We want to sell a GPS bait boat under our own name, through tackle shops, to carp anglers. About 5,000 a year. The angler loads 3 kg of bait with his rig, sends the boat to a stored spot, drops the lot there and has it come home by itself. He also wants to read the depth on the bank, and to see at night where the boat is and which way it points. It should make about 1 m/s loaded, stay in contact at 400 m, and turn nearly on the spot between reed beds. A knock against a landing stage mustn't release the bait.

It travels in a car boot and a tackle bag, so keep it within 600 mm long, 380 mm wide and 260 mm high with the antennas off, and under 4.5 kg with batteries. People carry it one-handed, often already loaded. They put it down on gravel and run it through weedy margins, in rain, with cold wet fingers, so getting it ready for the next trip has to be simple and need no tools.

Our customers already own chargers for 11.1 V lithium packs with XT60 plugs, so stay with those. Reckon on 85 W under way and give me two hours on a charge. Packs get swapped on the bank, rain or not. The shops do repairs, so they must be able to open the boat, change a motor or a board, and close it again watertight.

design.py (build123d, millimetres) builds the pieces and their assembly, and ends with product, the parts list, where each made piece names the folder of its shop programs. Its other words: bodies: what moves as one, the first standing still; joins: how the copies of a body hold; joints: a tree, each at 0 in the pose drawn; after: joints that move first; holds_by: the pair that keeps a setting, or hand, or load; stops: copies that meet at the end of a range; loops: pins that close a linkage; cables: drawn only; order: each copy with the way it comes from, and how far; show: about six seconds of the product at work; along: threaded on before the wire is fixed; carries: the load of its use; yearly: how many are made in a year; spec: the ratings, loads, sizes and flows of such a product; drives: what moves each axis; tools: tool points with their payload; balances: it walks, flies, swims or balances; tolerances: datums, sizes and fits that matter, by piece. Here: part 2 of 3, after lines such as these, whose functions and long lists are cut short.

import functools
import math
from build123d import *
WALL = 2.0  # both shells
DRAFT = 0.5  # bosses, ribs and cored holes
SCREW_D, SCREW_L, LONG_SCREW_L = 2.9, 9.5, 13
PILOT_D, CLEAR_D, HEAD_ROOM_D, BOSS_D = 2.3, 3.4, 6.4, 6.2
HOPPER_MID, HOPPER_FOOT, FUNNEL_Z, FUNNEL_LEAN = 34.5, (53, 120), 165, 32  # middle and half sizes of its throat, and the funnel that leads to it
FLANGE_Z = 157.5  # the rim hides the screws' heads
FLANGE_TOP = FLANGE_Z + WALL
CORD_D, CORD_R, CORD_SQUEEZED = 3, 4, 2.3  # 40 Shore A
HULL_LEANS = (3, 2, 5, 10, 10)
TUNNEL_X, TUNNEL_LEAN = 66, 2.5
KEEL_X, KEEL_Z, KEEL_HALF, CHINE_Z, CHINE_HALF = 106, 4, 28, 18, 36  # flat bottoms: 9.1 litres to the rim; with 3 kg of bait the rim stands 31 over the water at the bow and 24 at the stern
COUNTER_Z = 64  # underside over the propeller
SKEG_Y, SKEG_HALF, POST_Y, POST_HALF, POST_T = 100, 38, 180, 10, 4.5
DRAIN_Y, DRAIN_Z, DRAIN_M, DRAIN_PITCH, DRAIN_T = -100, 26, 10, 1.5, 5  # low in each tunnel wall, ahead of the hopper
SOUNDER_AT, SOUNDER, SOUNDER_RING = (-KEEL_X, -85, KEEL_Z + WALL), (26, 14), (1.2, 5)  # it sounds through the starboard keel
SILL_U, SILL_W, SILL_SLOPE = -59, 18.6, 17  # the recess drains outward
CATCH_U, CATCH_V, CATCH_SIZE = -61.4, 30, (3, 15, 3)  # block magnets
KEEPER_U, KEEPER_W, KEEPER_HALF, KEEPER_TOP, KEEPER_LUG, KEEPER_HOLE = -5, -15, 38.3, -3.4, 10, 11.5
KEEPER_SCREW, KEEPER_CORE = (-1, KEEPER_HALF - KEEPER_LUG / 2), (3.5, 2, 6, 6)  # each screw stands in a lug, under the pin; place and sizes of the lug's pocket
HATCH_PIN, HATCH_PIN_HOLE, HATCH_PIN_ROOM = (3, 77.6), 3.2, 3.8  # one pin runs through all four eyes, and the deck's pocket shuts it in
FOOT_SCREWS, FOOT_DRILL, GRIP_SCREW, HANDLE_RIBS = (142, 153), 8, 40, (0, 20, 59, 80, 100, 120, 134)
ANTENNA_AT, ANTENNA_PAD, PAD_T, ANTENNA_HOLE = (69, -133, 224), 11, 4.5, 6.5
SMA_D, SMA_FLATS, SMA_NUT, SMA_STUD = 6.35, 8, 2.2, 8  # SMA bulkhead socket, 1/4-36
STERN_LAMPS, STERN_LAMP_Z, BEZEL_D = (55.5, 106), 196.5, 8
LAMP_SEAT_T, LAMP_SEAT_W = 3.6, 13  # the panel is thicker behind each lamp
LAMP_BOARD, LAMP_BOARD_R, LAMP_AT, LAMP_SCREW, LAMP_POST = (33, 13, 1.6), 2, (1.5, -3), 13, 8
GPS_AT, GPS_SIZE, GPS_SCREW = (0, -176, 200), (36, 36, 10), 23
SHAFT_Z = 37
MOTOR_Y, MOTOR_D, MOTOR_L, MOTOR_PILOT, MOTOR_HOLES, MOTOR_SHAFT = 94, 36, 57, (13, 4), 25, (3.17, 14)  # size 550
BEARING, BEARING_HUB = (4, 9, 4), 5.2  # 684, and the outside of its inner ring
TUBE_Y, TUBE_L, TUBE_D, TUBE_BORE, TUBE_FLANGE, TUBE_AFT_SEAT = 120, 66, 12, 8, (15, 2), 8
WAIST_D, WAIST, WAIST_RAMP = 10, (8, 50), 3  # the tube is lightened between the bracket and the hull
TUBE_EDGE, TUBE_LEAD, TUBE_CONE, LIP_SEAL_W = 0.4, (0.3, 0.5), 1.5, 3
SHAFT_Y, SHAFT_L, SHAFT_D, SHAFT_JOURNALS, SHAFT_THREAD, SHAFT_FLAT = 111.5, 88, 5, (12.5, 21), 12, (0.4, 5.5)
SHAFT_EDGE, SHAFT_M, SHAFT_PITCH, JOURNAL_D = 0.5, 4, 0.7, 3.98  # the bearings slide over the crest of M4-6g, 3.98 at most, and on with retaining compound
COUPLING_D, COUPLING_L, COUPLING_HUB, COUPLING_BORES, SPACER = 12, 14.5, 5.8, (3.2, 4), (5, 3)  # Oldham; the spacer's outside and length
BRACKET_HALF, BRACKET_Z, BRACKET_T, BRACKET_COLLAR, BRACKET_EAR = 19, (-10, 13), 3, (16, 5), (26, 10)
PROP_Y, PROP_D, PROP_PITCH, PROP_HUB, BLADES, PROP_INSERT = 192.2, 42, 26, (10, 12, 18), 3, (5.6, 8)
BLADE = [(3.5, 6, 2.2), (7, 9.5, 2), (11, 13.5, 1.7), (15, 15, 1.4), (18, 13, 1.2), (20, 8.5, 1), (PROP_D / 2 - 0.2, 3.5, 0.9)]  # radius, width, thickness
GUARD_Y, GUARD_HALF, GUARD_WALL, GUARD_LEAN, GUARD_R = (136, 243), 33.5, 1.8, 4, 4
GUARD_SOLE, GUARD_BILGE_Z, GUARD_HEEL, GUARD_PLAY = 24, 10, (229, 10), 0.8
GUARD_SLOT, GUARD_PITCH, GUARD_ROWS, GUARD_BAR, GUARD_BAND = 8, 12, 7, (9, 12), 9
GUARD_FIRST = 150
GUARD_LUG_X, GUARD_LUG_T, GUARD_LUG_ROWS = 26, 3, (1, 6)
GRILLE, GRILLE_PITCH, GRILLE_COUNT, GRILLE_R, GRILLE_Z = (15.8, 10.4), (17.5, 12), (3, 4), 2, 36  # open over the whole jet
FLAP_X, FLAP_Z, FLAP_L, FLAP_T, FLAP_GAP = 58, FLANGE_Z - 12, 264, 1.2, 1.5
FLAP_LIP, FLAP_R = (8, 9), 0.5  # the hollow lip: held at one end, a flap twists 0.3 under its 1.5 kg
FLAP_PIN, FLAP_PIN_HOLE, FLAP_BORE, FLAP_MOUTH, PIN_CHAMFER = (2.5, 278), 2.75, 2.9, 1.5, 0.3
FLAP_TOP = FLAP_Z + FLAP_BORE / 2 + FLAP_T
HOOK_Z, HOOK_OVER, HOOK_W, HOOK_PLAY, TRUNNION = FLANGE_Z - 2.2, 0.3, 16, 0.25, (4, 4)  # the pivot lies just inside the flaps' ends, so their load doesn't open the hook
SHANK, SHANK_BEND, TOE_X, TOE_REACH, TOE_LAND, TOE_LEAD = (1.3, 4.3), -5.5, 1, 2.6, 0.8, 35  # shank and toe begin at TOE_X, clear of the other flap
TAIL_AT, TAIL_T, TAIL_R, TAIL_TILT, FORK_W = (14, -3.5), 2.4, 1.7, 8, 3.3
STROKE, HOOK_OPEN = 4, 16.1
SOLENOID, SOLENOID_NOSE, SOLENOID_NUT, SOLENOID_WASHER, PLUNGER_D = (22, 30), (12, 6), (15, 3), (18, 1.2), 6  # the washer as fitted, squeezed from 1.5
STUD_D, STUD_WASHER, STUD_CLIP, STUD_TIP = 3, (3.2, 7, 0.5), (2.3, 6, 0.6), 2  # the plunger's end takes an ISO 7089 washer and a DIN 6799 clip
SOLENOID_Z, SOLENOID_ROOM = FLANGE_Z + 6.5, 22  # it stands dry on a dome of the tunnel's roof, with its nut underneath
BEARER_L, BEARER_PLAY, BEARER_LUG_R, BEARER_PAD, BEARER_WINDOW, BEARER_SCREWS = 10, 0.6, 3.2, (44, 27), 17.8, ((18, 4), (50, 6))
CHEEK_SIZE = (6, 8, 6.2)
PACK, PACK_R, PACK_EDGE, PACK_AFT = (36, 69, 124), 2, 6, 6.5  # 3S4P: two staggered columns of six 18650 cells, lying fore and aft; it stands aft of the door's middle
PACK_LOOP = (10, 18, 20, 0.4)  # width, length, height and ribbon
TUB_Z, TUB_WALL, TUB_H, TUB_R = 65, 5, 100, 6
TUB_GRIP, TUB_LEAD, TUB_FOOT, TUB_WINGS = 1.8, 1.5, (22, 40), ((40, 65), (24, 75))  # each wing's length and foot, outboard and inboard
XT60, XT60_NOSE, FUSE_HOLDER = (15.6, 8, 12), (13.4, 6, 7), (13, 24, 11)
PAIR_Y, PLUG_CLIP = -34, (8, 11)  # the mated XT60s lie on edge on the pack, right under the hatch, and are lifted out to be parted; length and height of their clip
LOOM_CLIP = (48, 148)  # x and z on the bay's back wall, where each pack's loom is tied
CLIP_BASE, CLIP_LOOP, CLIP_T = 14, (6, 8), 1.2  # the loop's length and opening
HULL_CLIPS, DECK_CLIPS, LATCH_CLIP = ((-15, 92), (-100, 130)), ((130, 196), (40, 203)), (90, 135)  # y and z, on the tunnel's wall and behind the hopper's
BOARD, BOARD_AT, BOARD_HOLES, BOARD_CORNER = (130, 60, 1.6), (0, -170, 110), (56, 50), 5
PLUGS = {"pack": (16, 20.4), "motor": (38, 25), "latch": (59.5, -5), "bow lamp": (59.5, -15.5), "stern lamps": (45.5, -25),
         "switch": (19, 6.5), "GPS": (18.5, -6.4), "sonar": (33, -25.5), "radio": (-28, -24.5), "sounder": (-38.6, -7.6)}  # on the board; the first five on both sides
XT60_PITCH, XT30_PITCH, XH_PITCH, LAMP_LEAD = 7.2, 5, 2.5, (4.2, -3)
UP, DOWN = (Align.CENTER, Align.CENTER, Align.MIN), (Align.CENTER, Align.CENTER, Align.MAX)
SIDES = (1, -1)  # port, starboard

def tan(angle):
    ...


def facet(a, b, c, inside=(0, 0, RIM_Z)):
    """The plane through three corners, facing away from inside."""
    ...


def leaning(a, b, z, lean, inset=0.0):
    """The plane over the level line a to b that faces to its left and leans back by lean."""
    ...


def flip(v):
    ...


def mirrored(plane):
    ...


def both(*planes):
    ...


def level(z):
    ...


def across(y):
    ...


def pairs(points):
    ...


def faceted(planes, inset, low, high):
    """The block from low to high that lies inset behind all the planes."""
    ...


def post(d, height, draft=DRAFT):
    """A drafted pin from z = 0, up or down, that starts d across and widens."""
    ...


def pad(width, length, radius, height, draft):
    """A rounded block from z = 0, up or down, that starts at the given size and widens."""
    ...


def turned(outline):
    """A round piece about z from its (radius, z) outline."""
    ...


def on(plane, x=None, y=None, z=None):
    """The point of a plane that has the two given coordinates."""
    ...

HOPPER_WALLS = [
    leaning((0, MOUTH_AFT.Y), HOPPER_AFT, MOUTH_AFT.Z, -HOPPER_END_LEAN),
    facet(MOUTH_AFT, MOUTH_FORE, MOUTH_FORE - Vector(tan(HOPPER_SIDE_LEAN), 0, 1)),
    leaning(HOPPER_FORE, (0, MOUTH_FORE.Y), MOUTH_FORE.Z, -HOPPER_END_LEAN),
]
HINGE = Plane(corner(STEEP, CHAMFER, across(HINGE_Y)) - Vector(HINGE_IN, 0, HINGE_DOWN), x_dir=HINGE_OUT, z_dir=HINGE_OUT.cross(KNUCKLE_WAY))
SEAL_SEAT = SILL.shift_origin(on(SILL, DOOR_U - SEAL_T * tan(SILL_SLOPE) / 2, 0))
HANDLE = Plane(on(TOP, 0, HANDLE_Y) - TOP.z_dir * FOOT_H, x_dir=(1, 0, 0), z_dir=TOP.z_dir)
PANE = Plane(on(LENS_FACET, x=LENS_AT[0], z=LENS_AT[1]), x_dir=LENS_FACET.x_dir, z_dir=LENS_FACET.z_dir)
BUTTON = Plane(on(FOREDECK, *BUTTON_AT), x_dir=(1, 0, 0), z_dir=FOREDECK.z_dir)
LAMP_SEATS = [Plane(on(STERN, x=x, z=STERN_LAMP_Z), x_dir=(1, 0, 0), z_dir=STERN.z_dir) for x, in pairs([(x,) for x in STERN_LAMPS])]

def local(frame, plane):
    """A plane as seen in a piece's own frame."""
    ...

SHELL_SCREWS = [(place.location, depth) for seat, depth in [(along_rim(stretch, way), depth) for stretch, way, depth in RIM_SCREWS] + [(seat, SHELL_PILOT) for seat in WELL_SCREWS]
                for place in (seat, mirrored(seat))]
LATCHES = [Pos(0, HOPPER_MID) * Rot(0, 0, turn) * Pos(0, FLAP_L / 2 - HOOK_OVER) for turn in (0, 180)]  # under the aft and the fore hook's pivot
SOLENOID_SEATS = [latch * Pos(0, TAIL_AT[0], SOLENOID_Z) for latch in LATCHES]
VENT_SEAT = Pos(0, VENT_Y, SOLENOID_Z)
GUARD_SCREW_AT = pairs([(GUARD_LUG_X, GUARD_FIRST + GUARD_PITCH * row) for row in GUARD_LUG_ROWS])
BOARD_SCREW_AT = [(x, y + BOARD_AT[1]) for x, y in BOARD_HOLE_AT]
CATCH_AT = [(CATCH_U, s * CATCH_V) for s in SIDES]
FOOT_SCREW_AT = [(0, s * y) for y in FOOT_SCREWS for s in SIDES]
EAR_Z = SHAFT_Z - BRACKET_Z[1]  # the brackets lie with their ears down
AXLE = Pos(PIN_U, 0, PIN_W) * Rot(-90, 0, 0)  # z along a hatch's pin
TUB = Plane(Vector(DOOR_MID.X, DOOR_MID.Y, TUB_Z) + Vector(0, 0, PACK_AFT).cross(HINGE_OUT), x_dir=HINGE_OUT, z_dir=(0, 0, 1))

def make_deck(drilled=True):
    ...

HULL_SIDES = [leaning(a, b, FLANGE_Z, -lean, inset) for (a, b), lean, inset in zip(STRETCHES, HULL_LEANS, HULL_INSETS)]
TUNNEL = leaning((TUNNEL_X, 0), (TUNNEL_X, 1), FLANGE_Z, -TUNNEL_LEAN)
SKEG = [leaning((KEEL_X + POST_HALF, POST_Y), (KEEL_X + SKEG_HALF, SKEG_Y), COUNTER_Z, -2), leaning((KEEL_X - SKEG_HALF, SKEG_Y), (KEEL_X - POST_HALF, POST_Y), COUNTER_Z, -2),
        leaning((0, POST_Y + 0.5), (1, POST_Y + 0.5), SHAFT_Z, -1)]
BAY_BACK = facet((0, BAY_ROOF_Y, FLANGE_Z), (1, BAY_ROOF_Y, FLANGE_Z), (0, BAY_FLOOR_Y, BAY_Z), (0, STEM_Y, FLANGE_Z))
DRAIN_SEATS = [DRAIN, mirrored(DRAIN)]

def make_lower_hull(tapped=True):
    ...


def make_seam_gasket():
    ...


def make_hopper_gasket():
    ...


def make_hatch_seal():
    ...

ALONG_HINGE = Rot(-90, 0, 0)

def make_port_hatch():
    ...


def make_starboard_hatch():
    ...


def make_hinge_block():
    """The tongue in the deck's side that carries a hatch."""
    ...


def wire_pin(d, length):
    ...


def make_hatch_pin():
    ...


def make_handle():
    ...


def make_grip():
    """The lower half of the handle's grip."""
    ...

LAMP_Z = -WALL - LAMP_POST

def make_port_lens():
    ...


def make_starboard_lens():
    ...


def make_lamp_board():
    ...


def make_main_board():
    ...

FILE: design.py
# ---------------------------------------------------------------- drive; round pieces lie along z, which points aft

def make_stern_tube():
    flange, (lead, lead_in) = POST_Y - TUBE_Y, TUBE_LEAD
    seat, bore, r = BEARING[1] / 2, TUBE_BORE / 2, TUBE_D / 2
    return turned([(seat + lead, 0), (r - TUBE_EDGE, 0), (r, TUBE_EDGE), (r, WAIST[0]), (WAIST_D / 2, WAIST[0] + WAIST_RAMP), (WAIST_D / 2, WAIST[1] - WAIST_RAMP), (r, WAIST[1]),
                   (r, flange), (TUBE_FLANGE[0] / 2, flange), (TUBE_FLANGE[0] / 2, flange + TUBE_FLANGE[1]),
                   (r, flange + TUBE_FLANGE[1] + TUBE_CONE), (r, TUBE_L - TUBE_EDGE), (r - TUBE_EDGE, TUBE_L), (seat + lead, TUBE_L), (seat, TUBE_L - lead_in),
                   (seat, TUBE_L - TUBE_AFT_SEAT), (bore, TUBE_L - TUBE_AFT_SEAT), (bore, BEARING[2]), (seat, BEARING[2]), (seat, lead_in)])


def make_shaft():
    r, crest, aft, run_out = JOURNAL_D / 2, SHAFT_M / 2, SHAFT_L - SHAFT_JOURNALS[1], SHAFT_L - SHAFT_THREAD
    with BuildPart() as shaft:
        add(turned([(0, 0), (r - SHAFT_EDGE, 0), (r, SHAFT_EDGE), (r, SHAFT_JOURNALS[0]), (SHAFT_D / 2, SHAFT_JOURNALS[0]), (SHAFT_D / 2, aft), (r, aft),
                    (r, run_out), (crest, run_out), (crest, SHAFT_L - SHAFT_EDGE), (crest - SHAFT_EDGE, SHAFT_L), (0, SHAFT_L)]))
        with Locations((0, -r + SHAFT_FLAT[0], 0)):
            Box(SHAFT_D, 1, SHAFT_FLAT[1], align=(Align.CENTER, Align.MAX, Align.MIN), mode=Mode.SUBTRACT)  # flat for the set screw
    return shaft.part


def bracket_room():
    """The opening in the bracket's frame, in which the coupling turns."""
    fore, aft = BRACKET_T - BRACKET_Z[1] * tan(DRAFT), TUBE_Y - MOTOR_Y - 2.4
    return Pos(0, (fore + aft) / 2, BRACKET_Z[1]) * pad(2 * BRACKET_HALF - 5, aft - fore, 1, BRACKET_Z[0] - BRACKET_Z[1], -DRAFT)


def make_motor_bracket():
    """A frame between the motor's pilot and the stern tube. The motor's face lies at y = 0, its axis on y."""
    length, (low, high) = TUBE_Y - MOTOR_Y, BRACKET_Z
    with BuildPart() as bracket:
        with Locations((0, length / 2, high)):
            add(pad(2 * BRACKET_HALF, length, 2, low - high, -DRAFT))
        with Locations((0, 0, low)):
            Box(2 * BRACKET_HALF - 5, 1, high - low, align=(Align.CENTER, Align.MIN, Align.MIN))  # the motor's seat is square
        with BuildSketch(level(high)):
            with Locations((0, BRACKET_EAR[1])):
                SlotOverall(2 * BRACKET_EAR[0] + 9, 9)
            with Locations(*pairs([BRACKET_EAR])):
                Circle(CLEAR_D / 2 + 0.1, mode=Mode.SUBTRACT)
        extrude(amount=-BRACKET_T)
        add(bracket_room(), mode=Mode.SUBTRACT)
        with Locations(across(length - 1)):
            add(post(BRACKET_COLLAR[0] + 0.3, BRACKET_COLLAR[1] + 1, -1.5))
        with Locations(across(length)):
            Cylinder(TUBE_D / 2 + 0.04, 10, align=UP, mode=Mode.SUBTRACT)
            Cylinder(TUBE_BORE / 2, 10, mode=Mode.SUBTRACT)  # the lip holds the fore bearing in
            with GridLocations(MOTOR_HOLES, 1, 2, 1):
                Cylinder(3, 10, mode=Mode.SUBTRACT)
        with Locations(across(0)):
            Cylinder(MOTOR_PILOT[0] / 2 + 0.04, 10, mode=Mode.SUBTRACT)
            with GridLocations(MOTOR_HOLES, 1, 2, 1):
                Cylinder(CLEAR_D / 2, 10, mode=Mode.SUBTRACT)
    return bracket.part


def blade_rise(radius, y, hand):
    """The height of the blade's middle over the hub's foot, at y across the blade."""
    return PROP_HUB[1] / 2 + hand * y * PROP_PITCH / (2 * math.pi * radius)


def blade_section(radius, width, thick, hand):
    def spot(y, t):
        return Vector(radius, y, blade_rise(radius, y, hand) + t)
    a, b, land = -width / 2, width / 2, 0.35
    return Face(Wire([Edge.make_three_point_arc(spot(a, land), spot(0, thick / 2), spot(b, land)), Edge.make_line(spot(b, land), spot(b, -land)),
                      Edge.make_three_point_arc(spot(b, -land), spot(0, -thick / 2), spot(a, -land)), Edge.make_line(spot(a, -land), spot(a, land))]))


def propeller(hand):
    d, length, tip = PROP_HUB
    with BuildPart() as blade:
        loft([blade_section(*row, hand) for row in BLADE])
    with BuildPart() as prop:
        add(turned([(0, 0), (d / 2 - 0.06, 0), (d / 2, length / 2), (d / 2 - 0.06, length), (1.5, tip), (0, tip)]))
        with PolarLocations(0, BLADES):
            add(blade.part)
        add(post(PROP_INSERT[0], PROP_INSERT[1] + 1, -DRAFT), mode=Mode.SUBTRACT)  # the standard hole for an M4 heat-set insert
        add(Pos(0, 0, PROP_INSERT[1] + 1) * Solid.make_cone(2.4, 1, tip - PROP_INSERT[1] - 4), mode=Mode.SUBTRACT)
    return prop.part


def make_port_propeller():
    return propeller(1)


def make_starboard_propeller():
    return propeller(-1)


GUARD_BILGE = (GUARD_HALF - (COUNTER_Z - GUARD_BILGE_Z) * tan(GUARD_LEAN), 0, GUARD_BILGE_Z)
GUARD_BACK = leaning((0, GUARD_Y[1]), (1, GUARD_Y[1]), COUNTER_Z, -GUARD_LEAN)
GUARD_INSIDE = (0, GUARD_HEEL[0] - 20, SHAFT_Z)
GUARD_FACETS = both(leaning((GUARD_HALF, 1), (GUARD_HALF, 0), COUNTER_Z, -GUARD_LEAN), GUARD_BACK, leaning((1, GUARD_Y[0]), (0, GUARD_Y[0]), COUNTER_Z, -GUARD_LEAN),
                    facet(GUARD_BILGE, (GUARD_SOLE, 0, 0), (GUARD_SOLE, 1, 0), GUARD_INSIDE),
                    facet((0, GUARD_HEEL[0], 0), (1, GUARD_HEEL[0], 0), on(GUARD_BACK, x=0, z=GUARD_HEEL[1]), GUARD_INSIDE))


def guard_body(inset):
    with BuildPart() as body:
        add(faceted(GUARD_FACETS, inset, inset, COUNTER_Z + inset))
        fillet([e for e in body.edges() if e.center().Z < COUNTER_Z - 1], GUARD_R - inset)
    return body.part


def skeg_notch():
    """Where the guard fits round the skeg."""
    def wide(z):
        return on(SKEG[0].offset(GUARD_PLAY), y=GUARD_Y[0] + (COUNTER_Z - z) * tan(GUARD_LEAN), z=z).X - KEEL_X, z
    low = KEEL_Z - GUARD_PLAY
    half = [(wide(low)[0] - 1.5, low), wide(low + 1.5), wide(COUNTER_Z - 5), (GUARD_HALF + 1, COUNTER_Z + 1)]
    with BuildPart() as notch:
        with BuildSketch(Plane.XZ.offset(1 - GUARD_Y[0])):
            Polygon(*half, *((-x, z) for x, z in half[::-1]), align=None)
        extrude(amount=-8)
    return notch.part


def grille_windows():
    with BuildPart() as windows:
        with BuildSketch(Plane.XZ.offset(-GUARD_Y[1] - 1)):
            with Locations((0, GRILLE_Z)):
                with GridLocations(*GRILLE_PITCH, *GRILLE_COUNT):
                    RectangleRounded(*GRILLE, GRILLE_R)
        extrude(amount=7.5)
    return windows.part


@functools.cache
def make_weed_guard():
    rows = [GUARD_FIRST + GUARD_PITCH * k for k in range(GUARD_ROWS)]
    with BuildPart() as guard:
        add(guard_body(0))
        add(guard_body(GUARD_WALL), mode=Mode.SUBTRACT)
        add(skeg_notch(), mode=Mode.SUBTRACT)
        for k, y in enumerate(rows):
            top = COUNTER_Z - (GUARD_LUG_T if k in GUARD_LUG_ROWS else GUARD_BAND)
            with Locations(*pairs([(GUARD_BAR[1] + 15, y, top)])):
                add(pad(30, GUARD_SLOT - 1, 1, -top - 1, 0.6), mode=Mode.SUBTRACT)
            with Locations((0, y, GUARD_HEEL[1])):
                add(pad(2 * GUARD_BAR[0] - 1, GUARD_SLOT - 0.6, 1, -GUARD_HEEL[1] - 1, 0.6), mode=Mode.SUBTRACT)
        add(grille_windows(), mode=Mode.SUBTRACT)
        for x, y in GUARD_SCREW_AT:
            with BuildSketch(level(COUNTER_Z)):
                with Locations((math.copysign(GUARD_HALF - 1, x), y)):
                    Rectangle(2 * (GUARD_HALF - 1 - GUARD_LUG_X), GUARD_SLOT - 1.2)
                Rectangle(2 * GUARD_HALF - 1, 1000, mode=Mode.INTERSECT)
                with Locations((x, y)):
                    Circle(GUARD_SLOT / 2 - 0.6)
                    Circle(CLEAR_D / 2, mode=Mode.SUBTRACT)
            extrude(amount=-GUARD_LUG_T)
    return guard.part


# ---------------------------------------------------------------- flaps

FLAP_EDGE = FLAP_GAP / 2 - FLAP_X  # the free edge, from the hinge


def flap_section():
    """The hinge lies at the origin, and the plate reaches toward -x. The hollow lip carries the flap's twist to its hook, and is the edge that the hand pushes."""
    outer, (width, deep) = FLAP_BORE / 2 + FLAP_T, FLAP_LIP
    with BuildSketch() as section:
        Polygon((0, outer), (FLAP_EDGE, outer), (FLAP_EDGE, outer - deep), (FLAP_EDGE + width, outer - deep), (FLAP_EDGE + width, outer - FLAP_T), (0, outer - FLAP_T), align=None)
        fillet([v for v in section.vertices() if v.X < 0], FLAP_R)
        Circle(outer)
        Circle(FLAP_BORE / 2, mode=Mode.SUBTRACT)
        Rectangle(FLAP_MOUTH, 2 * outer, rotation=-45, align=(Align.CENTER, Align.MAX), mode=Mode.SUBTRACT)
        with Locations((FLAP_EDGE + width / 2, outer - deep / 2)):
            RectangleRounded(width - 2 * FLAP_T, deep - 2 * FLAP_T, FLAP_R, mode=Mode.SUBTRACT)
    return section.sketch


def make_flap():
    with BuildPart() as flap:
        extrude(Plane.XZ * flap_section(), FLAP_L / 2, both=True)
    return flap.part


def make_flap_pin():
    return wire_pin(*FLAP_PIN)


TOE_Z = FLAP_TOP - FLAP_LIP[1] - HOOK_Z


def hook_side(toe):
    """The hook's outline, with or without the shank and its toe."""
    (inner, outer), (tail_y, tail_z), r, tip = SHANK, TAIL_AT, TRUNNION[0] / 2, HOOK_OVER - TOE_REACH
    point = TOE_Z - TOE_LAND - (inner - tip) / tan(TOE_LEAD)
    root = tail_z + (tail_y - outer) * tan(TAIL_TILT)
    shank = [(inner, SHANK_BEND), (inner, TOE_Z), (tip, TOE_Z), (tip, TOE_Z - TOE_LAND), (inner, point), (inner + 1, point), (outer, TOE_Z - TOE_LAND)]
    with BuildSketch(Plane.YZ.offset(TOE_X)) as side:
        Polygon((-0.7 * r, -0.6 * r), *(shank if toe else []), (outer, root - TAIL_T / 2), (tail_y, tail_z - TAIL_T / 2), (tail_y, tail_z + TAIL_T / 2),
                (outer, root + TAIL_T / 2), (0.5 * r, 0.8 * r), align=None)
        if toe:
            fillet([side.vertices().sort_by_distance(at)[0] for at in ((inner, TOE_Z), (outer, root - TAIL_T / 2))], 0.8)
        Circle(r + 0.1)
        with Locations(TAIL_AT):
            Circle(TAIL_R)
    return side.sketch


def fork_slot():
    """The plunger's stud passes here."""
    with BuildPart() as slot:
        with BuildSketch(level(TAIL_AT[1])):
            with Locations((0, TAIL_AT[0] + 2.5)):
                SlotOverall(10, FORK_W, rotation=90)
        extrude(amount=TAIL_R + 1, both=True)
    return slot.part


def make_latch_hook():
    """A bell crank on x. Its toe carries one flap's lip; the plunger lifts its forked tail, and the toe swings clear."""
    with BuildPart() as hook:
        for s in SIDES:
            extrude(hook_side(s > 0), HOOK_W / 2 - s * TOE_X, dir=(s, 0, 0), taper=DRAFT)
            with Locations(Plane((s * HOOK_W / 2, 0, 0), z_dir=(s, 0, 0))):
                add(post(TRUNNION[0], TRUNNION[1], -DRAFT))
        add(fork_slot(), mode=Mode.SUBTRACT)
    return hook.part


LUG_Y = HOOK_OVER + BEARER_PLAY + BEARER_L / 2


def trunnion_seats():
    pivot, r = FLANGE_Z - HOOK_Z, (TRUNNION[0] + HOOK_PLAY) / 2
    with BuildPart() as seats:
        with BuildSketch(Plane.YZ):
            with Locations((0, -pivot)):
                Circle(r)
                Polygon((-r, 0), (r, 0), (r + 0.1, pivot), (-r - 0.1, pivot), align=None)
        extrude(amount=HOOK_W / 2 + TRUNNION[1] + HOOK_PLAY, both=True)
    return seats.part


def make_flap_bearer():
    """Carries a hook and one end of both flap pins under the tunnel's roof, which lies at z = 0 and shuts the trunnions in. The flaps lie toward -y."""
    drop, inside = FLANGE_Z - FLAP_Z, HOOK_W / 2 + HOOK_PLAY
    with BuildPart() as lug:
        with BuildSketch(Plane.XZ):
            with Locations((0, -drop)):
                Circle(BEARER_LUG_R)
                Polygon((-BEARER_LUG_R, 0), (BEARER_LUG_R, 0), (BEARER_LUG_R + 0.2, drop), (-BEARER_LUG_R - 0.2, drop), align=None)
        extrude(amount=BEARER_L / 2, both=True)
        add(pad(4 * BEARER_LUG_R, BEARER_L, 1, -2 * drop, -DRAFT), mode=Mode.INTERSECT)
    with BuildPart() as bearer:
        with Locations((0, LUG_Y)):
            add(pad(2 * FLAP_X, BEARER_L - 1, 1, -WALL, -1))
        with Locations((0, (BEARER_PAD[1] - CHEEK_SIZE[1]) / 2 - 0.5)):
            add(pad(*BEARER_PAD, 3, -WALL, -1))
        with Locations(*pairs([(inside + CHEEK_SIZE[0] / 2 - 0.5, 0)])):
            add(pad(CHEEK_SIZE[0] + 1, CHEEK_SIZE[1], 0.5, -CHEEK_SIZE[2], -1))
        with Locations((0, BEARER_WINDOW - 15)):
            add(pad(2 * inside, 30, 1, -10, DRAFT), mode=Mode.SUBTRACT)
        add(trunnion_seats(), mode=Mode.SUBTRACT)
        with Locations(*pairs([(FLAP_X, LUG_Y)])):
            add(lug.part)
            add(pad(2 * BEARER_LUG_R - 3.2, BEARER_L - 4, 1, BEARER_LUG_R - drop, -1), mode=Mode.SUBTRACT)  # cores the lug
        with Locations(*(Plane((s * FLAP_X, LUG_Y - BEARER_L / 2, -drop), z_dir=(0, 1, 0)) for s in SIDES)):
            Cylinder(FLAP_PIN_HOLE / 2, (FLAP_PIN[1] - FLAP_L) / 2, align=UP, mode=Mode.SUBTRACT)
        with Locations(*pairs(BEARER_SCREWS)):
            Cylinder(CLEAR_D / 2, 3 * WALL, mode=Mode.SUBTRACT)
    return bearer.part


def make_battery_tub():
    """Grips a pack's foot and guides it up to the door. Its foot stands on the keel between two ribs, and a wing bears on each wall of the float."""
    with BuildPart() as tub:
        add(pad(PACK[0] + 2 * TUB_WALL - 1, PACK[1] + 2 * TUB_WALL - 1, TUB_R, TUB_H, 1))
        with Locations((KEEL_X + TUB_FOOT[0] / 2 - TUB.origin.X, 0, KEEL_Z + WALL - TUB_Z)):
            add(pad(*TUB_FOOT, 4, TUB_Z - KEEL_Z - WALL, 1))
        for wall, lean, (length, low) in zip((HULL_SIDES[1], TUNNEL), (HULL_LEANS[1], TUNNEL_LEAN), TUB_WINGS):
            reach = on(local(TUB, wall.offset(-WALL)), y=0, z=low).X
            with Locations((reach / 2, 0, low)):
                add(pad(abs(reach), length, 3, TUB_H - low, lean))
        with Locations((0, 0, TUB_WALL)):
            add(pad(PACK[0] - TUB_GRIP, PACK[1] - TUB_GRIP, PACK_R, TUB_H, 1), mode=Mode.SUBTRACT)
        chamfer(tub.faces().sort_by(Axis.Z)[-1].inner_wires().sort_by(SortBy.LENGTH)[-1].edges(), TUB_LEAD)
    return tub.part


# ---------------------------------------------------------------- bought parts

def make_screw(d=SCREW_D, length=SCREW_L, head=5.5, high=2.4):
    """Pan head screw for plastics, with its cross recess."""
    with BuildPart() as screw:
        add(turned([(0, -length), (0.1 * d, -length), (d / 2, 0.8 * d - length), (d / 2, 0), (head / 2, 0), (head / 2, 0.58 * high), (0.33 * head, high), (0, high)]))
        with Locations((0, 0, high)):
            for turn in (0, 90):
                Box(0.5 * head, 0.12 * head, high, rotation=(0, 0, turn), mode=Mode.SUBTRACT)
    return screw.part


def make_machine_screw():
    return turned([(0, -6), (1.15, -6), (1.5, -5.65), (1.5, 0), (2.8, 0), (2.8, 1.1), (1.6, 2.4), (0, 2.4)])


def make_set_screw():
    return turned([(0, -4), (1.15, -4), (1.5, -3.65), (1.5, 0), (0, 0)])


def make_nut(flats, bore, high):
    with BuildPart() as nut:
        with BuildSketch():
            RegularPolygon(flats / 2, 6, major_radius=False)
            Circle(bore / 2, mode=Mode.SUBTRACT)
        extrude(amount=high)
    return nut.part


def make_ring(bore, outside, low, high):
    return turned([(bore / 2, low), (outside / 2, low), (outside / 2, high), (bore / 2, high)])


def make_hub_insert():
    """Drawn as melted into its hole; the knurl that stands to 6.3 is left out."""
    r, length = PROP_INSERT[0] / 2 + 0.04, PROP_INSERT[1]
    return turned([(SHAFT_M / 2, -length), (r - length * tan(DRAFT), -length), (r, 0), (SHAFT_M / 2, 0)])


def make_block(size, radius=0.3):
    with BuildPart() as block:
        with BuildSketch():
            RectangleRounded(size[0], size[1], radius)
        extrude(amount=size[2])
    return block.part


def make_battery_pack():
    """It is lifted by the loop of ribbon over its middle, and its rounded top leads it through the door."""
    width, length, high, ribbon = PACK_LOOP
    with BuildPart() as cells:
        with BuildSketch(Plane.XZ) as end:
            Rectangle(PACK[0], PACK[2], align=(Align.CENTER, Align.MIN))
            fillet(end.vertices(), PACK_EDGE)
        extrude(amount=PACK[1] / 2, both=True)
        fillet(cells.edges().filter_by(lambda e: abs(e.center().Y) > 1), PACK_R)
    with BuildPart() as pack:
        with BuildSketch(Plane.YZ):
            with Locations((0, PACK[2])):
                SlotOverall(2 * high, length, rotation=90)
                SlotOverall(2 * (high - ribbon), length - 2 * ribbon, rotation=90, mode=Mode.SUBTRACT)
        extrude(amount=width / 2, both=True)
        add(cells.part)
    return pack.part


def make_loom_socket():
    with BuildPart() as socket:
        add(make_block(XT60, 1))
        with Locations((0, 0, XT60[2] - XT60_NOSE[2])):
            add(make_block(XT60_NOSE, 1), mode=Mode.SUBTRACT)
    return socket.part


def make_pack_plug():
    with BuildPart() as plug:
        add([make_block(XT60, 1), Pos(0, 0, -XT60_NOSE[2]) * make_block(XT60_NOSE, 1)])
    return plug.part


def make_plug_clip():
    """Its jaws grip the plug's flat sides; the plug lies along y."""
    length, high = PLUG_CLIP
    with BuildPart() as clip:
        with BuildSketch(Plane.XZ) as jaws:
            Rectangle(XT60[1] + 2 * CLIP_T, high, align=(Align.CENTER, Align.MIN))
            with Locations((0, CLIP_T)):
                Rectangle(XT60[1], high, align=(Align.CENTER, Align.MIN), mode=Mode.SUBTRACT)
            chamfer([v for v in jaws.vertices().group_by(Axis.Y)[-1] if abs(v.X) < XT60[1] / 2 + 0.1], CLIP_T / 2)
        extrude(amount=length / 2, both=True)
    return clip.part


DRAIN_HEAD, DRAIN_BAR, DRAIN_L, VENT_HEAD, VENT_L = (20, 12), (6, 9), 8, (16, 5.6), 10  # the bar's thickness and height


def make_drain_plug():
    """With a bar for wet fingers. The O-ring in the groove under its head is left out."""
    d, high = DRAIN_HEAD
    with BuildPart() as plug:
        add(turned([(0, -DRAIN_L), (DRAIN_M / 2 - 1, -DRAIN_L), (DRAIN_M / 2, 1 - DRAIN_L), (DRAIN_M / 2, 0), (d / 2, 0), (d / 2, high - 0.8), (d / 2 - 0.8, high), (0, high)]))
        with Locations(*((0, s * (DRAIN_BAR[0] + d) / 2, high) for s in SIDES)):
            Box(d, d, DRAIN_BAR[1], align=DOWN, mode=Mode.SUBTRACT)
    return plug.part


def make_breather():
    """The air comes in through the slots under its cap. Its membrane, and the O-ring under its head, are left out."""
    (flats, high), r = VENT_HEAD, SOLENOID_NOSE[0] / 2
    with BuildPart() as vent:
        add(turned([(r - 2, -VENT_L), (r, -VENT_L), (r, 0), (flats / 2, 0), (flats / 2, high - 0.8), (flats / 2 - 0.8, high), (0, high), (0, 0), (r - 2, 0)]))
        with BuildSketch():
            RegularPolygon(flats / 2 + 0.01, 6, major_radius=False)
        extrude(amount=high / 2)
        with Locations((0, 0, high / 2)), PolarLocations(flats / 2, 6):
            Box(3, 4, 1, align=UP, mode=Mode.SUBTRACT)
    return vent.part


def make_cable_clip():
    """The leads run along x."""
    length, opening = CLIP_LOOP
    with BuildPart() as clip:
        add(make_block((CLIP_BASE, CLIP_BASE, CLIP_T), 2))
        with BuildSketch(Plane.YZ):
            with Locations((0, CLIP_T + opening / 2)):
                RectangleRounded(opening + 2 * CLIP_T, opening + 2 * CLIP_T, 1 + CLIP_T)
                RectangleRounded(opening, opening, 1, mode=Mode.SUBTRACT)
            with Locations((1, opening)):
                Rectangle(1, opening, mode=Mode.SUBTRACT)
        extrude(amount=length / 2, both=True)
    return clip.part


MOTOR_TABS = (13, 6)  # from the axis, and how far behind the can

def make_motor():
    """Size 550 can with its flux ring, vents and tabs; the face lies at z = 0."""
    r = MOTOR_D / 2
    with BuildPart() as can:
        add(turned([(0, -MOTOR_L - 4), (6.5, -MOTOR_L - 4), (6.5, -MOTOR_L), (r, -MOTOR_L), (r, -42), (r + 1, -42), (r + 1, -12), (r, -12), (r, -1), (r - 1, 0),
                    (MOTOR_PILOT[0] / 2, 0), (MOTOR_PILOT[0] / 2, MOTOR_PILOT[1]), (MOTOR_SHAFT[0] / 2 + 0.02, MOTOR_PILOT[1]), (MOTOR_SHAFT[0] / 2 + 0.02, -MOTOR_L), (0, -MOTOR_L)]))
        with GridLocations(MOTOR_HOLES, 1, 2, 1):
            Cylinder(1.5, 5, align=DOWN, mode=Mode.SUBTRACT)
        with Locations(*pairs([(MOTOR_TABS[0], 0, -MOTOR_L)])):
            Box(0.6, 4.8, MOTOR_TABS[1], align=DOWN)
        with Locations(*((0, s * r, z) for s in SIDES for z in (-6.5, -48))):
            Box(10, 4, 5, mode=Mode.SUBTRACT)
    return can.part


def make_motor_rotor():
    r = MOTOR_SHAFT[0] / 2
    with BuildPart() as rotor:
        add(turned([(0, 0.2 - MOTOR_L), (r, 0.2 - MOTOR_L), (r, MOTOR_SHAFT[1] - 0.3), (r - 0.3, MOTOR_SHAFT[1]), (0, MOTOR_SHAFT[1])]))
        with Locations((0, 0.4 - r, MOTOR_PILOT[1] + 2)):
            Box(4, 1, 10, align=(Align.CENTER, Align.MAX, Align.MIN), mode=Mode.SUBTRACT)
    return rotor.part


COUPLING_Y = TUBE_Y - SPACER[1] - COUPLING_L
COUPLING_SCREWS = (COUPLING_HUB / 2, COUPLING_L - COUPLING_HUB / 2)


def make_coupling():
    """Two hubs and the acetal disc that slides across each of them, drawn as one."""
    r, (small, large), aft = COUPLING_D / 2, (d / 2 for d in COUPLING_BORES), COUPLING_L - COUPLING_HUB
    with BuildPart() as coupling:
        add(turned([(small, 0), (r, 0), (r, COUPLING_HUB), (r - 0.3, COUPLING_HUB), (r - 0.3, aft), (r, aft), (r, COUPLING_L), (large, COUPLING_L), (large, aft), (0, aft),
                    (0, COUPLING_HUB), (small, COUPLING_HUB)]))
        with Locations(*(Plane((0, 0, z), z_dir=(0, -1, 0)) for z in COUPLING_SCREWS)):
            Cylinder(1.5, COUPLING_D, align=UP, mode=Mode.SUBTRACT)  # M3
    return coupling.part


ARMATURE = (9, 3, 17)  # diameter, foot and top of the plunger's core at rest
FORK_GAP = 2 * TAIL_R + 0.2
WASHER_Z = HOOK_Z + TAIL_AT[1] - FORK_GAP / 2 - STUD_WASHER[2] - SOLENOID_Z
CLIP_Z = WASHER_Z - STUD_CLIP[2]


def make_solenoid():
    """The hull's seat lies at z = 0. The plunger runs in a closed, sealed tube; coil and return spring are left out."""
    (d, high), (nose, nose_l), (core, foot, top), face = SOLENOID, SOLENOID_NOSE, ARMATURE, SOLENOID_WASHER[1]
    bore, room = PLUNGER_D / 2 + 0.05, core / 2 + 0.05
    return turned([(bore, -nose_l), (nose / 2, -nose_l), (nose / 2, face), (d / 2, face), (d / 2, face + high - 1), (d / 2 - 1, face + high), (0, face + high),
                   (0, top + STROKE), (room, top + STROKE), (room, foot), (bore, foot)])


def make_plunger():
    """The hook's fork lies between its shoulder and the washer; the clip's groove sets that gap."""
    (core, foot, top), r, shoulder = ARMATURE, PLUNGER_D / 2, WASHER_Z + STUD_WASHER[2] + FORK_GAP
    stud, neck, end = STUD_D / 2, STUD_CLIP[0] / 2, CLIP_Z - STUD_TIP
    return turned([(0, end), (stud - 0.3, end), (stud, end + 0.3), (stud, CLIP_Z), (neck, CLIP_Z), (neck, WASHER_Z + 0.05), (stud, WASHER_Z + 0.05), (stud, shoulder),
                   (r, shoulder), (r, foot), (core / 2, foot), (core / 2, top), (0, top)])


def make_e_clip():
    groove_d, d, thick = STUD_CLIP
    with BuildPart() as clip:
        with BuildSketch():
            Circle(d / 2)
            Circle(groove_d / 2, mode=Mode.SUBTRACT)
            Rectangle(d, 0.85 * groove_d, align=(Align.MAX, Align.CENTER), mode=Mode.SUBTRACT)
        extrude(amount=thick)
    return clip.part


def make_echo_sounder():
    r, high = SOUNDER[0] / 2, SOUNDER[1]
    return turned([(0, 0), (r, 0), (r, high - 1), (r - 1, high), (3, high), (2.5, high + 4), (0, high + 4)])


def make_antenna_socket():
    """SMA bulkhead socket, 1/4-36; the deck's pad lies at z = 0. The O-ring in the face of its hexagon is left out."""
    with BuildPart() as socket:
        add(turned([(0, -PAD_T - 10), (1.6, -PAD_T - 10), (1.6, -PAD_T), (SMA_D / 2, -PAD_T), (SMA_D / 2, SMA_STUD), (0, SMA_STUD)]))
        with BuildSketch(level(-PAD_T)):
            RegularPolygon(SMA_FLATS / 2, 6, major_radius=False)
        extrude(amount=-2.5)
    return socket.part


def antenna(rows):
    """A whip from its (diameter, height) rows, with the knuckle's rivet and its SMA thread."""
    with BuildPart() as whip:
        tip_d, tip_z = rows[-1]
        with BuildSketch(Plane.XZ):
            with BuildLine():
                Polyline((0, tip_z + tip_d / 2), (0, SMA_STUD - SMA_NUT - 0.5), (SMA_D / 2, SMA_STUD - SMA_NUT - 0.5), (SMA_D / 2, 0), *((d / 2, z) for d, z in rows))
                RadiusArc((tip_d / 2, tip_z), (0, tip_z + tip_d / 2), -tip_d / 2)
            make_face()
        revolve(axis=Axis.Z)
        with Locations((0, 0, rows[6][1] - 5)):
            Cylinder(1.4, rows[6][0] + 0.6, rotation=(0, 90, 0))
    return whip.part


LONG_WHIP = [(11, 0), (12.4, 1), (12.4, 13), (11.4, 13.5), (11.4, 15), (13.4, 15.5), (13.4, 27), (12.6, 27.3), (13.4, 28), (12.6, 80), (10.8, 128), (5.8, 162), (4.8, 198.5)]
SHORT_WHIP = [(8.6, 0), (9.6, 0.6), (9.6, 8), (8.8, 8.3), (8.8, 9), (11, 9.5), (11, 21), (10, 21.3), (10.4, 22), (9.8, 45), (11.2, 49), (11.2, 59), (9.3, 60), (7.8, 78), (7.6, 114.5)]
BUTTON_M, BUTTON_BODY, BUTTON_CAP, BUTTON_WASHER = 16, 26, (19, 5.5), 1.2  # the washer as fitted, squeezed from 1.5


def make_button():
    with BuildPart() as button:
        add(turned([(0, -BUTTON_BODY), (7, -BUTTON_BODY), (7, -14), (BUTTON_M / 2, -14), (BUTTON_M / 2, BUTTON_WASHER), (BUTTON_CAP[0] / 2, BUTTON_WASHER),
                    (BUTTON_CAP[0] / 2, BUTTON_WASHER + BUTTON_CAP[1]), (0, BUTTON_WASHER + BUTTON_CAP[1])]))
        fillet(button.edges().sort_by(Axis.Z)[-1], 2.5)
        with Locations(*pairs([(3, 0, -BUTTON_BODY)])):
            Box(0.5, 2.8, 5, align=DOWN)
    return button.part


def make_bezel():
    """Drawn free: it is squeezed from 1.8 to 1.5 between the lamp and the hole, and its bead springs out behind the wall."""
    r, bore, back = BEZEL_D / 2, 2.4, -LAMP_SEAT_T - 0.1
    return turned([(bore, 0.8), (4.4, 0.8), (5, 0), (r + 0.2, 0), (r + 0.2, back), (r + 0.6, back), (r - 0.2, -7), (2.95, -7), (2.95, -4.5), (bore, -4.5)])


def make_led():
    with BuildPart() as led:
        add(turned([(0, 0), (2.9, 0), (2.9, 1), (2.5, 1), (2.5, 6.1), (0, 6.1)]))
        with Locations((0, 0, 6.1)):
            Sphere(2.5)
        Box(3, 0.5, 4, align=DOWN)
    return led.part


def make_gps():
    """GPS and compass module in its case, with two ears that hang under z = 0."""
    with BuildPart() as module:
        with Locations((0, 0, 3 - GPS_SIZE[2])):
            add(make_block(GPS_SIZE, 3))
        with BuildSketch():
            SlotOverall(2 * GPS_SCREW + 8, 8)
            with GridLocations(2 * GPS_SCREW, 1, 2, 1):
                Circle(CLEAR_D / 2, mode=Mode.SUBTRACT)
        extrude(amount=-WALL)
    return module.part


def clip_seat(wall, y, z):
    """On the port side, with its x running aft."""
    return Plane(on(wall, y=y, z=z), x_dir=Vector(0, 0, 1).cross(wall.z_dir), z_dir=wall.z_dir)


TUNNEL_INSIDE = Plane(TUNNEL.origin, z_dir=-TUNNEL.z_dir).offset(WALL)
HULL_SEATS = [clip_seat(TUNNEL_INSIDE, *at) for at in HULL_CLIPS]
LOOM_SEAT = Plane(on(BAY_BACK.offset(-WALL), x=LOOM_CLIP[0], z=LOOM_CLIP[1]), x_dir=(1, 0, 0), z_dir=-BAY_BACK.z_dir)
LATCH_SEAT = clip_seat(TUNNEL_INSIDE, *LATCH_CLIP)
DECK_SEATS = [clip_seat(HOPPER_WALLS[1].offset(WALL), *at) for at in DECK_CLIPS]
PACK_TOP = TUB_WALL + PACK[2]
PAIR_Z = PACK_TOP + CLIP_T + XT60[0] / 2
FUSE_AT = (6, 21)  # on the pack's top

if __name__ == "__main__":
    def upended(at):
        return Pos(*at) * Rot(180, 0, 0)

    def on_shaft(side, y):
        return Pos(side * KEEL_X, y, SHAFT_Z) * Rot(-90, 0, 0)

    def shafts(y):
        return [on_shaft(s, y) for s in SIDES]

    def sided(frame):
        return [frame.location, mirrored(frame).location]

    hinges, tubs = sided(HINGE), sided(TUB)
    panes = [PANE.location, mirrored(PANE).location * Rot(0, 0, 180)]
    flaps = [Pos(s * FLAP_X, HOPPER_MID, FLAP_Z) * Rot(0, 0, 90 - 90 * s) for s in SIDES]
    lamps = [pane * Pos(s * LAMP_AT[0], LAMP_AT[1], LAMP_Z - LAMP_BOARD[2]) for s, pane in zip(SIDES, panes)]
    aerials = [Pos(*at) for at in pairs([ANTENNA_AT])]
    handle, button, flip_over = HANDLE.location, BUTTON.location, Rot(180, 0, 0)
    mated = [tub * Plane((0, s * PAIR_Y, PAIR_Z), x_dir=(0, 0, 1), z_dir=(0, s, 0)).location for s, tub in zip(SIDES, tubs)]
    screw, long_screw, machine_screw, small_screw = make_screw(), make_screw(length=LONG_SCREW_L), make_machine_screw(), make_screw(2.2, 6.5, 4.2, 1.8)
    bearing_y = (TUBE_Y, SHAFT_Y + SHAFT_L - SHAFT_JOURNALS[1])
    set_screws = ((COUPLING_SCREWS[0], MOTOR_SHAFT[0] / 2 - 0.4), (COUPLING_SCREWS[1], JOURNAL_D / 2 - SHAFT_FLAT[0]))

    def copies(places, piece):
        return [place * piece for place in places]

    assembly = Compound(children=[
        Location() * make_lower_hull(),  # Lower hull-1
        Location() * make_deck(),  # Deck-1
        Pos(0, 0, FLANGE_TOP + CORD_D / 2) * make_seam_gasket(),  # Seam gasket-1
        Pos(0, 0, FLANGE_TOP + CORD_D / 2) * make_hopper_gasket(),  # Hopper gasket-1
        *copies([place * upended((0, 0, -WALL)) for place, _ in SHELL_SCREWS], screw),  # Shell screw
        *copies([seat.location for seat in DRAIN_SEATS], make_drain_plug()),  # Drain plug
        VENT_SEAT * upended((0, 0, -WALL)) * make_breather(),  # Breather-1
        VENT_SEAT * make_nut(VENT_HEAD[0], SOLENOID_NOSE[0], 4),  # Breather nut-1
        hinges[0] * make_port_hatch(),  # Port hatch-1
        hinges[1] * make_starboard_hatch(),  # Starboard hatch-1
        *copies(hinges, make_hinge_block()),  # Hinge block
        *copies([h * AXLE * Pos(0, 0, -HATCH_PIN[1] / 2) for h in hinges], make_hatch_pin()),  # Hatch pin
        *copies([h * upended((KEEPER_SCREW[0], s * KEEPER_SCREW[1], KEEPER_W - WALL)) for h in hinges for s in SIDES], screw),  # Hinge screw
        *copies([h * SEAL_SEAT.location for h in hinges], make_hatch_seal()),  # Hatch seal
        *copies([h * Pos(*at, SILL_W) for h in hinges for at in CATCH_AT], make_block(CATCH_SIZE)),  # Hatch magnet
        *copies([h * Pos(*at, SILL_W - CATCH_SIZE[2]) for h in hinges for at in CATCH_AT], make_block(CATCH_SIZE)),  # Deck magnet
        handle * make_handle(),  # Handle-1
        handle * make_grip(),  # Grip-1
        *copies([handle * Pos(*at, WALL) for at in FOOT_SCREW_AT] + [handle * upended((0, s * GRIP_SCREW, -WALL)) for s in SIDES], screw),  # Handle screw
        panes[0] * make_port_lens(),  # Port lens-1
        panes[1] * make_starboard_lens(),  # Starboard lens-1
        *copies(lamps, make_lamp_board()),  # Lamp board
        *copies([lamp * upended((s * LAMP_SCREW, 0, 0)) for lamp in lamps for s in SIDES], small_screw),  # Lamp screw
        *copies([seat.location for seat in LAMP_SEATS], make_bezel()),  # Lamp bezel
        *copies([seat.location * Pos(0, 0, -5.5) for seat in LAMP_SEATS], make_led()),  # Stern lamp
        *copies(aerials, make_antenna_socket()),  # Antenna socket
        *copies(aerials, make_nut(SMA_FLATS, SMA_D, SMA_NUT)),  # Socket nut
        aerials[0] * Pos(0, 0, SMA_NUT + 0.5) * antenna(SHORT_WHIP),  # Short antenna-1
        aerials[1] * Pos(0, 0, SMA_NUT + 0.5) * antenna(LONG_WHIP),  # Long antenna-1
        button * make_button(),  # Power switch-1
        button * make_ring(BUTTON_M, BUTTON_CAP[0], 0, BUTTON_WASHER),  # Switch seal-1
        button * Pos(0, 0, -WALL - 3) * make_nut(19, BUTTON_M, 3),  # Switch nut-1
        Pos(*GPS_AT) * make_gps(),  # GPS module-1
        *copies([Pos(*GPS_AT) * upended((s * GPS_SCREW, 0, -WALL)) for s in SIDES], screw),  # GPS screw
        *copies(shafts(MOTOR_Y), make_motor()),  # Motor
        *copies(shafts(MOTOR_Y), make_motor_rotor()),  # Motor rotor
        *copies([Pos(s * KEEL_X, MOTOR_Y, SHAFT_Z) * Rot(0, 180, 0) for s in SIDES], make_motor_bracket()),  # Motor bracket
        *copies([at * Pos(s * MOTOR_HOLES / 2, 0) for at in shafts(MOTOR_Y + BRACKET_T) for s in SIDES], machine_screw),  # Motor screw
        *copies([Pos(s * KEEL_X + x, MOTOR_Y + y, EAR_Z + BRACKET_T) for s in SIDES for x, y in pairs([BRACKET_EAR])], long_screw),  # Bracket screw
        *copies(shafts(COUPLING_Y), make_coupling()),  # Coupling
        *copies([Pos(s * KEEL_X, COUPLING_Y + y, SHAFT_Z + flat + 4) for s in SIDES for y, flat in set_screws], make_set_screw()),  # Set screw
        *copies(shafts(TUBE_Y), make_ring(BEARING[0], SPACER[0], -SPACER[1], 0)),  # Spacer
        *copies(shafts(SHAFT_Y), make_shaft()),  # Shaft
        *copies(shafts(TUBE_Y), make_stern_tube()),  # Stern tube
        *copies([on_shaft(s, y) for s in SIDES for y in bearing_y], make_ring(BEARING[0], BEARING_HUB, 0, BEARING[2])),  # Bearing inner ring
        *copies([on_shaft(s, y) for s in SIDES for y in bearing_y], make_ring(BEARING_HUB + 0.1, BEARING[1], 0, BEARING[2])),  # Bearing outer ring
        *copies(shafts(TUBE_Y + TUBE_L), make_ring(JOURNAL_D, BEARING[1], -LIP_SEAL_W, 0)),  # Lip seal
        *copies(shafts(PROP_Y - 3.2), make_nut(7, SHAFT_M, 3.2)),  # Lock nut
        on_shaft(1, PROP_Y) * make_port_propeller(),  # Port propeller-1
        on_shaft(-1, PROP_Y) * make_starboard_propeller(),  # Starboard propeller-1
        *copies([at * flip_over for at in shafts(PROP_Y)], make_hub_insert()),  # Hub insert
        *copies([Pos(s * KEEL_X, 0) for s in SIDES], make_weed_guard()),  # Weed guard
        *copies([upended((s * KEEL_X + x, y, COUNTER_Z - GUARD_LUG_T)) for s in SIDES for x, y in GUARD_SCREW_AT], screw),  # Guard screw
        *copies(flaps, make_flap()),  # Flap
        *copies([flap * ALONG_HINGE * Pos(0, 0, -FLAP_PIN[1] / 2) for flap in flaps], make_flap_pin()),  # Flap pin
        *copies([latch * Pos(0, 0, FLANGE_Z) for latch in LATCHES], make_flap_bearer()),  # Flap bearer
        *copies([latch * upended((x, y, FLANGE_Z - WALL)) for latch in LATCHES for x, y in pairs(BEARER_SCREWS)], screw),  # Bearer screw
        *copies([latch * Pos(0, 0, HOOK_Z) for latch in LATCHES], make_latch_hook()),  # Latch hook
        *copies(SOLENOID_SEATS, make_solenoid()),  # Solenoid
        *copies(SOLENOID_SEATS, make_plunger()),  # Plunger
        *copies(SOLENOID_SEATS, make_ring(SOLENOID_NOSE[0], SOLENOID_WASHER[0], 0, SOLENOID_WASHER[1])),  # Solenoid seal
        *copies([seat * upended((0, 0, -WALL)) for seat in SOLENOID_SEATS], make_nut(SOLENOID_NUT[0], SOLENOID_NOSE[0], SOLENOID_NUT[1])),  # Solenoid nut
        *copies([seat * Pos(0, 0, WASHER_Z) for seat in SOLENOID_SEATS], make_ring(*STUD_WASHER[:2], 0, STUD_WASHER[2])),  # Plunger washer
        *copies([seat * Pos(0, 0, CLIP_Z) for seat in SOLENOID_SEATS], make_e_clip()),  # Plunger clip
        *copies(tubs, make_battery_tub()),  # Battery tub
        *copies([tub * Pos(0, 0, TUB_WALL) for tub in tubs], make_battery_pack()),  # Battery pack
        *copies(mated, make_pack_plug()),  # Pack plug
        *copies([pair * Pos(0, 0, -XT60[2]) for pair in mated], make_loom_socket()),  # Loom socket
        *copies([tub * Pos(0, s * (PAIR_Y + XT60[2] / 2), PACK_TOP) for s, tub in zip(SIDES, tubs)], make_plug_clip()),  # Plug clip
        *copies([tub * Pos(FUSE_AT[0], s * FUSE_AT[1], PACK_TOP) for s, tub in zip(SIDES, tubs)], make_block(FUSE_HOLDER, 3)),  # Fuse holder
        *copies([place for seat in (*HULL_SEATS, LOOM_SEAT) for place in sided(seat)] + sided(LATCH_SEAT)[1:], make_cable_clip()),  # Hull clip
        *copies([place for seat in DECK_SEATS for place in sided(seat)], make_cable_clip()),  # Deck clip
        Pos(*SOUNDER_AT) * make_echo_sounder(),  # Echo sounder-1
        Pos(*BOARD_AT) * make_main_board(),  # Main board-1
        *copies([Pos(x, y, BOARD_AT[2] + BOARD[2]) for x, y in BOARD_SCREW_AT], screw),  # Board screw
    ])


def made(folder, material, finish):
    return {"folder": folder, "material": material, "finish": finish}


def bought(name, material, finish, grams, **more):
    return {"bought": name, "material": material, "finish": finish, "grams": grams, **more}


def standard(name):
    return {"bought": name, "material": "stainless steel 304", "finish": "stainless steel"}


def thread(male, d, pitch, start, end, x=0):
    return {"male": male, "d": d, "pitch": pitch, "from": [x, 0, start], "to": [x, 0, end]}


def some(name, *numbers):
    return [f"{name}-{n}" for n in numbers]


def span(name, count, first=1):
    return some(name, *range(first, first + count))


def put(names, way, travel=40, **more):
    return {"put": [names] if isinstance(names, str) else names, "from": list(way), "travel": travel, **more}


CARBON, BLACK, STEEL = "#3c3d44 paint", "#141416 plastic", "stainless steel"
MOTOR = "brushed DC motor 550, 12 V, 40 W, 7000 rpm, with internal fan and suppression capacitors"
RELEASE = "sealed tubular pull solenoid 22 x 30 with M12 nose, 12 V 30 W pulse, 4 mm stroke, 6.5 N at 9 V, with 1.2 N return spring and grooved stud, IP67"
TAPPING = f"TAPPING {SCREW_D}x{SCREW_L}"
ABOVE, BELOW, AFT, FORE, PORT, STARBOARD = (0, 0, 1), (0, 0, -1), (0, 1, 0), (0, -1, 0), (1, 0, 0), (-1, 0, 0)
NAMES, END_NAMES = {1: "port", 2: "starboard"}, {1: "aft", 2: "fore"}
RELEASED, LATCHED = ({f"{name} plunger": at for name in END_NAMES.values()} for at in (STROKE, 0))
PUSHED_ASIDE = 3  # a flap lifts its plunger so far in passing the toe
HULL_CLIP_COUNT, DECK_CLIP_COUNT = 2 * len(HULL_CLIPS) + 3, 2 * len(DECK_CLIPS)
HINGES, PANES = {1: HINGE, 2: mirrored(HINGE)}, {1: PANE, 2: mirrored(PANE)}


def side_of(n):
    return SIDES[n - 1]


def two(name, n):
    return some(name, 2 * n - 1, 2 * n)


def at_hook(n, y=0.0, z=0.0):
    return (LATCHES[n - 1] * Pos(0, y, HOOK_Z + z)).position


def drive_steps(n):
    fore, aft = ([f"Bearing inner ring-{k}", f"Bearing outer ring-{k}"] for k in (2 * n - 1, 2 * n))
    name = NAMES[n]
    return [
        {"group": f"{name} tube", "steps": [{"put": [f"Stern tube-{n}"]}, put(fore, FORE), put(f"Shaft-{n}", AFT, 100), put(aft, AFT), put(f"Lip seal-{n}", AFT)]},
        put(f"@{name} tube", AFT, 110), put(f"Spacer-{n}", FORE, 15),
        {"group": f"{name} motor", "steps": [{"put": [f"Motor-{n}", f"Motor rotor-{n}"]}, put(f"Coupling-{n}", AFT), put(f"Motor bracket-{n}", AFT),
                                             put(f"Set screw-{2 * n - 1}", ABOVE), put(two("Motor screw", n), AFT)]},
        {"put": [f"@{name} motor"], "path": [[0, -18, 0], [0, 0, 160]]},
        put(two("Bracket screw", n), ABOVE, 120), put(f"Set screw-{2 * n}", ABOVE, 120), put(f"Lock nut-{n}", AFT),
        {"group": f"{name} propeller", "steps": [{"put": [f"{name.title()} propeller-1"]}, put(f"Hub insert-{n}", FORE)]},
        put(f"@{name} propeller", AFT), put(f"Weed guard-{n}", BELOW, 90), put(span("Guard screw", 4, 4 * n - 3), BELOW, 90),
    ]


def deck_steps(n):
    name, hinge, pane = NAMES[n], HINGES[n], PANES[n]
    return [
        put(f"{name.title()} lens-1", pane.z_dir), put(f"Lamp board-{n}", -pane.z_dir, 70), put(two("Lamp screw", n), -pane.z_dir, 70),
        put(two("Deck magnet", n), hinge.z_dir), put(f"Hatch seal-{n}", hinge.z_dir),
        {"group": f"{name} hatch", "steps": [{"put": [f"{name.title()} hatch-1"]}, put(two("Hatch magnet", n), -hinge.z_dir), put(f"Hinge block-{n}", -hinge.z_dir),
                                             put(f"Hatch pin-{n}", hinge.y_dir, 90)]},
        put(f"@{name} hatch", hinge.z_dir), put(two("Hinge screw", n), -hinge.z_dir),
    ]


def pack_steps(n):
    """A pack goes in last, through its door, with the hatch out of the way. Its plug is mated with the loom's socket over the deck, and the pair pushed into the clip."""
    name = NAMES[n]
    hatch = {copy: [side_of(n) * 90, 0, 30] for copy in (f"{name.title()} hatch-1", *two("Hatch magnet", n))}
    ahead = -TUB.y_dir if n == 1 else flip(-TUB.y_dir)
    return [{"group": f"{name} pack", "steps": [{"put": [f"Battery pack-{n}"]}, put([f"Fuse holder-{n}", f"Plug clip-{n}"], ABOVE)]},
            put(f"@{name} pack", ABOVE, 170, aside=hatch),
            {"group": f"{name} pair", "steps": [{"put": [f"Pack plug-{n}"]}, put(f"Loom socket-{n}", ahead, 20)]}, put(f"@{name} pair", ABOVE, 50, aside=hatch)]


def lead(d, colour, *points):
    """A cable through the points."""
    points = [Vector(p) for p in points]
    ways = [(b - a).normalized() for a, b in zip(points, points[1:])]
    ways = [ways[0], *((a + b).normalized() for a, b in zip(ways, ways[1:])), ways[-1]]
    return {"d": d, "finish": f"{colour} rubber", "through": [["hull", point, way] for point, way in zip(points, ways)]}


def leads(d, colour, *points):
    """A cable on the port side, and its like to starboard."""
    return [lead(d, colour, *points), lead(d, colour, *(flip(Vector(p)) for p in points))]


def into(plug, x=0, y=0, side=1):
    """The last two points of a cable that comes down into a plug of the main board."""
    return [(side * (PLUGS[plug][0] + x), BOARD_AT[1] + PLUGS[plug][1] + y, BOARD_AT[2] + BOARD[2] + z) for z in (14, 2)]


def at_pack(*points):
    return [TUB.from_local_coords(point) for point in points]


def clipped(seat, up, out):
    """The two points of a cable that runs forward through a clip, so far from the middle of its loop."""
    return [seat.from_local_coords((s * CLIP_LOOP[0] / 2, up, CLIP_T + CLIP_LOOP[1] / 2 + out)) for s in SIDES]


def out_of(frame, x, y, z):
    return [frame.from_local_coords((x, y, z - way)) for way in (0, 6)]


def coiled(start, heading, inward, turns=2, more=0.0):
    """A service loop: with it the deck is held 150 mm over the hull while its plugs go in. more: the lead lies so far outside another one."""
    start, heading, inward, steps = Vector(start), Vector(heading), Vector(inward), 6
    return [start + inward * LOOP_R + (heading * math.sin(2 * math.pi * k / steps) - inward * math.cos(2 * math.pi * k / steps)) * (LOOP_R + more)
            + heading.cross(inward) * LOOP_PITCH * k / steps for k in range(turns * steps + 1)]


def pack_bight(x):
    """The loop that stands in a pack's lead, beside the ribbon: with it the plug is lifted 70 over the coaming."""
    turns = [2 * math.pi * k / 6 for k in range(7)]
    return [(x + math.copysign(POWER_D + 0.4, -x) * (t / (2 * math.pi) - 1), -2 - BIGHT_R * math.sin(t), PACK_TOP + 3.5 + BIGHT_R * (1 - math.cos(t))) for t in turns]


def solenoid_lead(latch, x, y):
    """The first two points of a wire that leaves a solenoid's side, toward port or starboard."""
    top = SOLENOID_SEATS[latch].position + Vector(0, y, SOLENOID[1] - 3)
    return [top + Vector(x * (SOLENOID[0] / 2 + way), 0, 0) for way in (0, 8)]


POWER_D, LEAD_D, WIRE_D = 2.6, 2.2, 1.4  # 16 AWG silicone wire, two-core lead, hook-up wire
LOOP_R, LOOP_PITCH, BIGHT_R = 17, 4, 8.5
POLE, FUSE_Z = XT60_PITCH / 2, PACK_TOP + FUSE_HOLDER[2] / 2
TAB_Y = MOTOR_Y - MOTOR_L - MOTOR_TABS[1]
CABLES = [
    *leads(POWER_D, "red", *at_pack(*((FUSE_AT[0] - FUSE_HOLDER[0] / 2 - x, FUSE_AT[1] + 7, PACK_TOP + z) for x, z in ((8, 0), (5.7, 5.7), (0, 8))))),
    *(cable for s, colour, start in ((1, "red", [(FUSE_AT[0] + 3, FUSE_AT[1] - FUSE_HOLDER[1] / 2, FUSE_Z - 1.5)]), (-1, "black", [(-10, 18, PACK_TOP), (-10, 11, PACK_TOP + 3.5)]))
      for cable in leads(POWER_D, colour, *at_pack(*start, *pack_bight(7 * s), (6.5 * s, -12, PAIR_Z + s * POLE - 1.5), *((0, PAIR_Y + XT60[2] + y, PAIR_Z + s * POLE) for y in (2, 0))))),
    *(cable for s, colour in zip(SIDES, ("red", "black")) for cable in leads(  # their bight lets the socket be drawn 100 up out of the hatch
        POWER_D, colour, *at_pack(*((0, PAIR_Y - XT60[2] - y, PAIR_Z + s * POLE) for y in (0, 2)), (-2, -58 - 2 * s, PAIR_Z - 6 + s * 2), (-6, -63 - 2 * s, 115), (-8, -56 - 2 * s, 70),
                                  (-10, -56 - 2 * s, 34), (-12, -70, 18 + 2 * s)),
        (102, -128 + 2 * s, 98), (94 + 2 * s, -133, 132 + s), (74, -135 - 1.5 * s, LOOM_CLIP[1]), *clipped(LOOM_SEAT, 0, 1.5 * s), (30, -146 - POLE * s, 147), *into("pack", y=-s * POLE))),
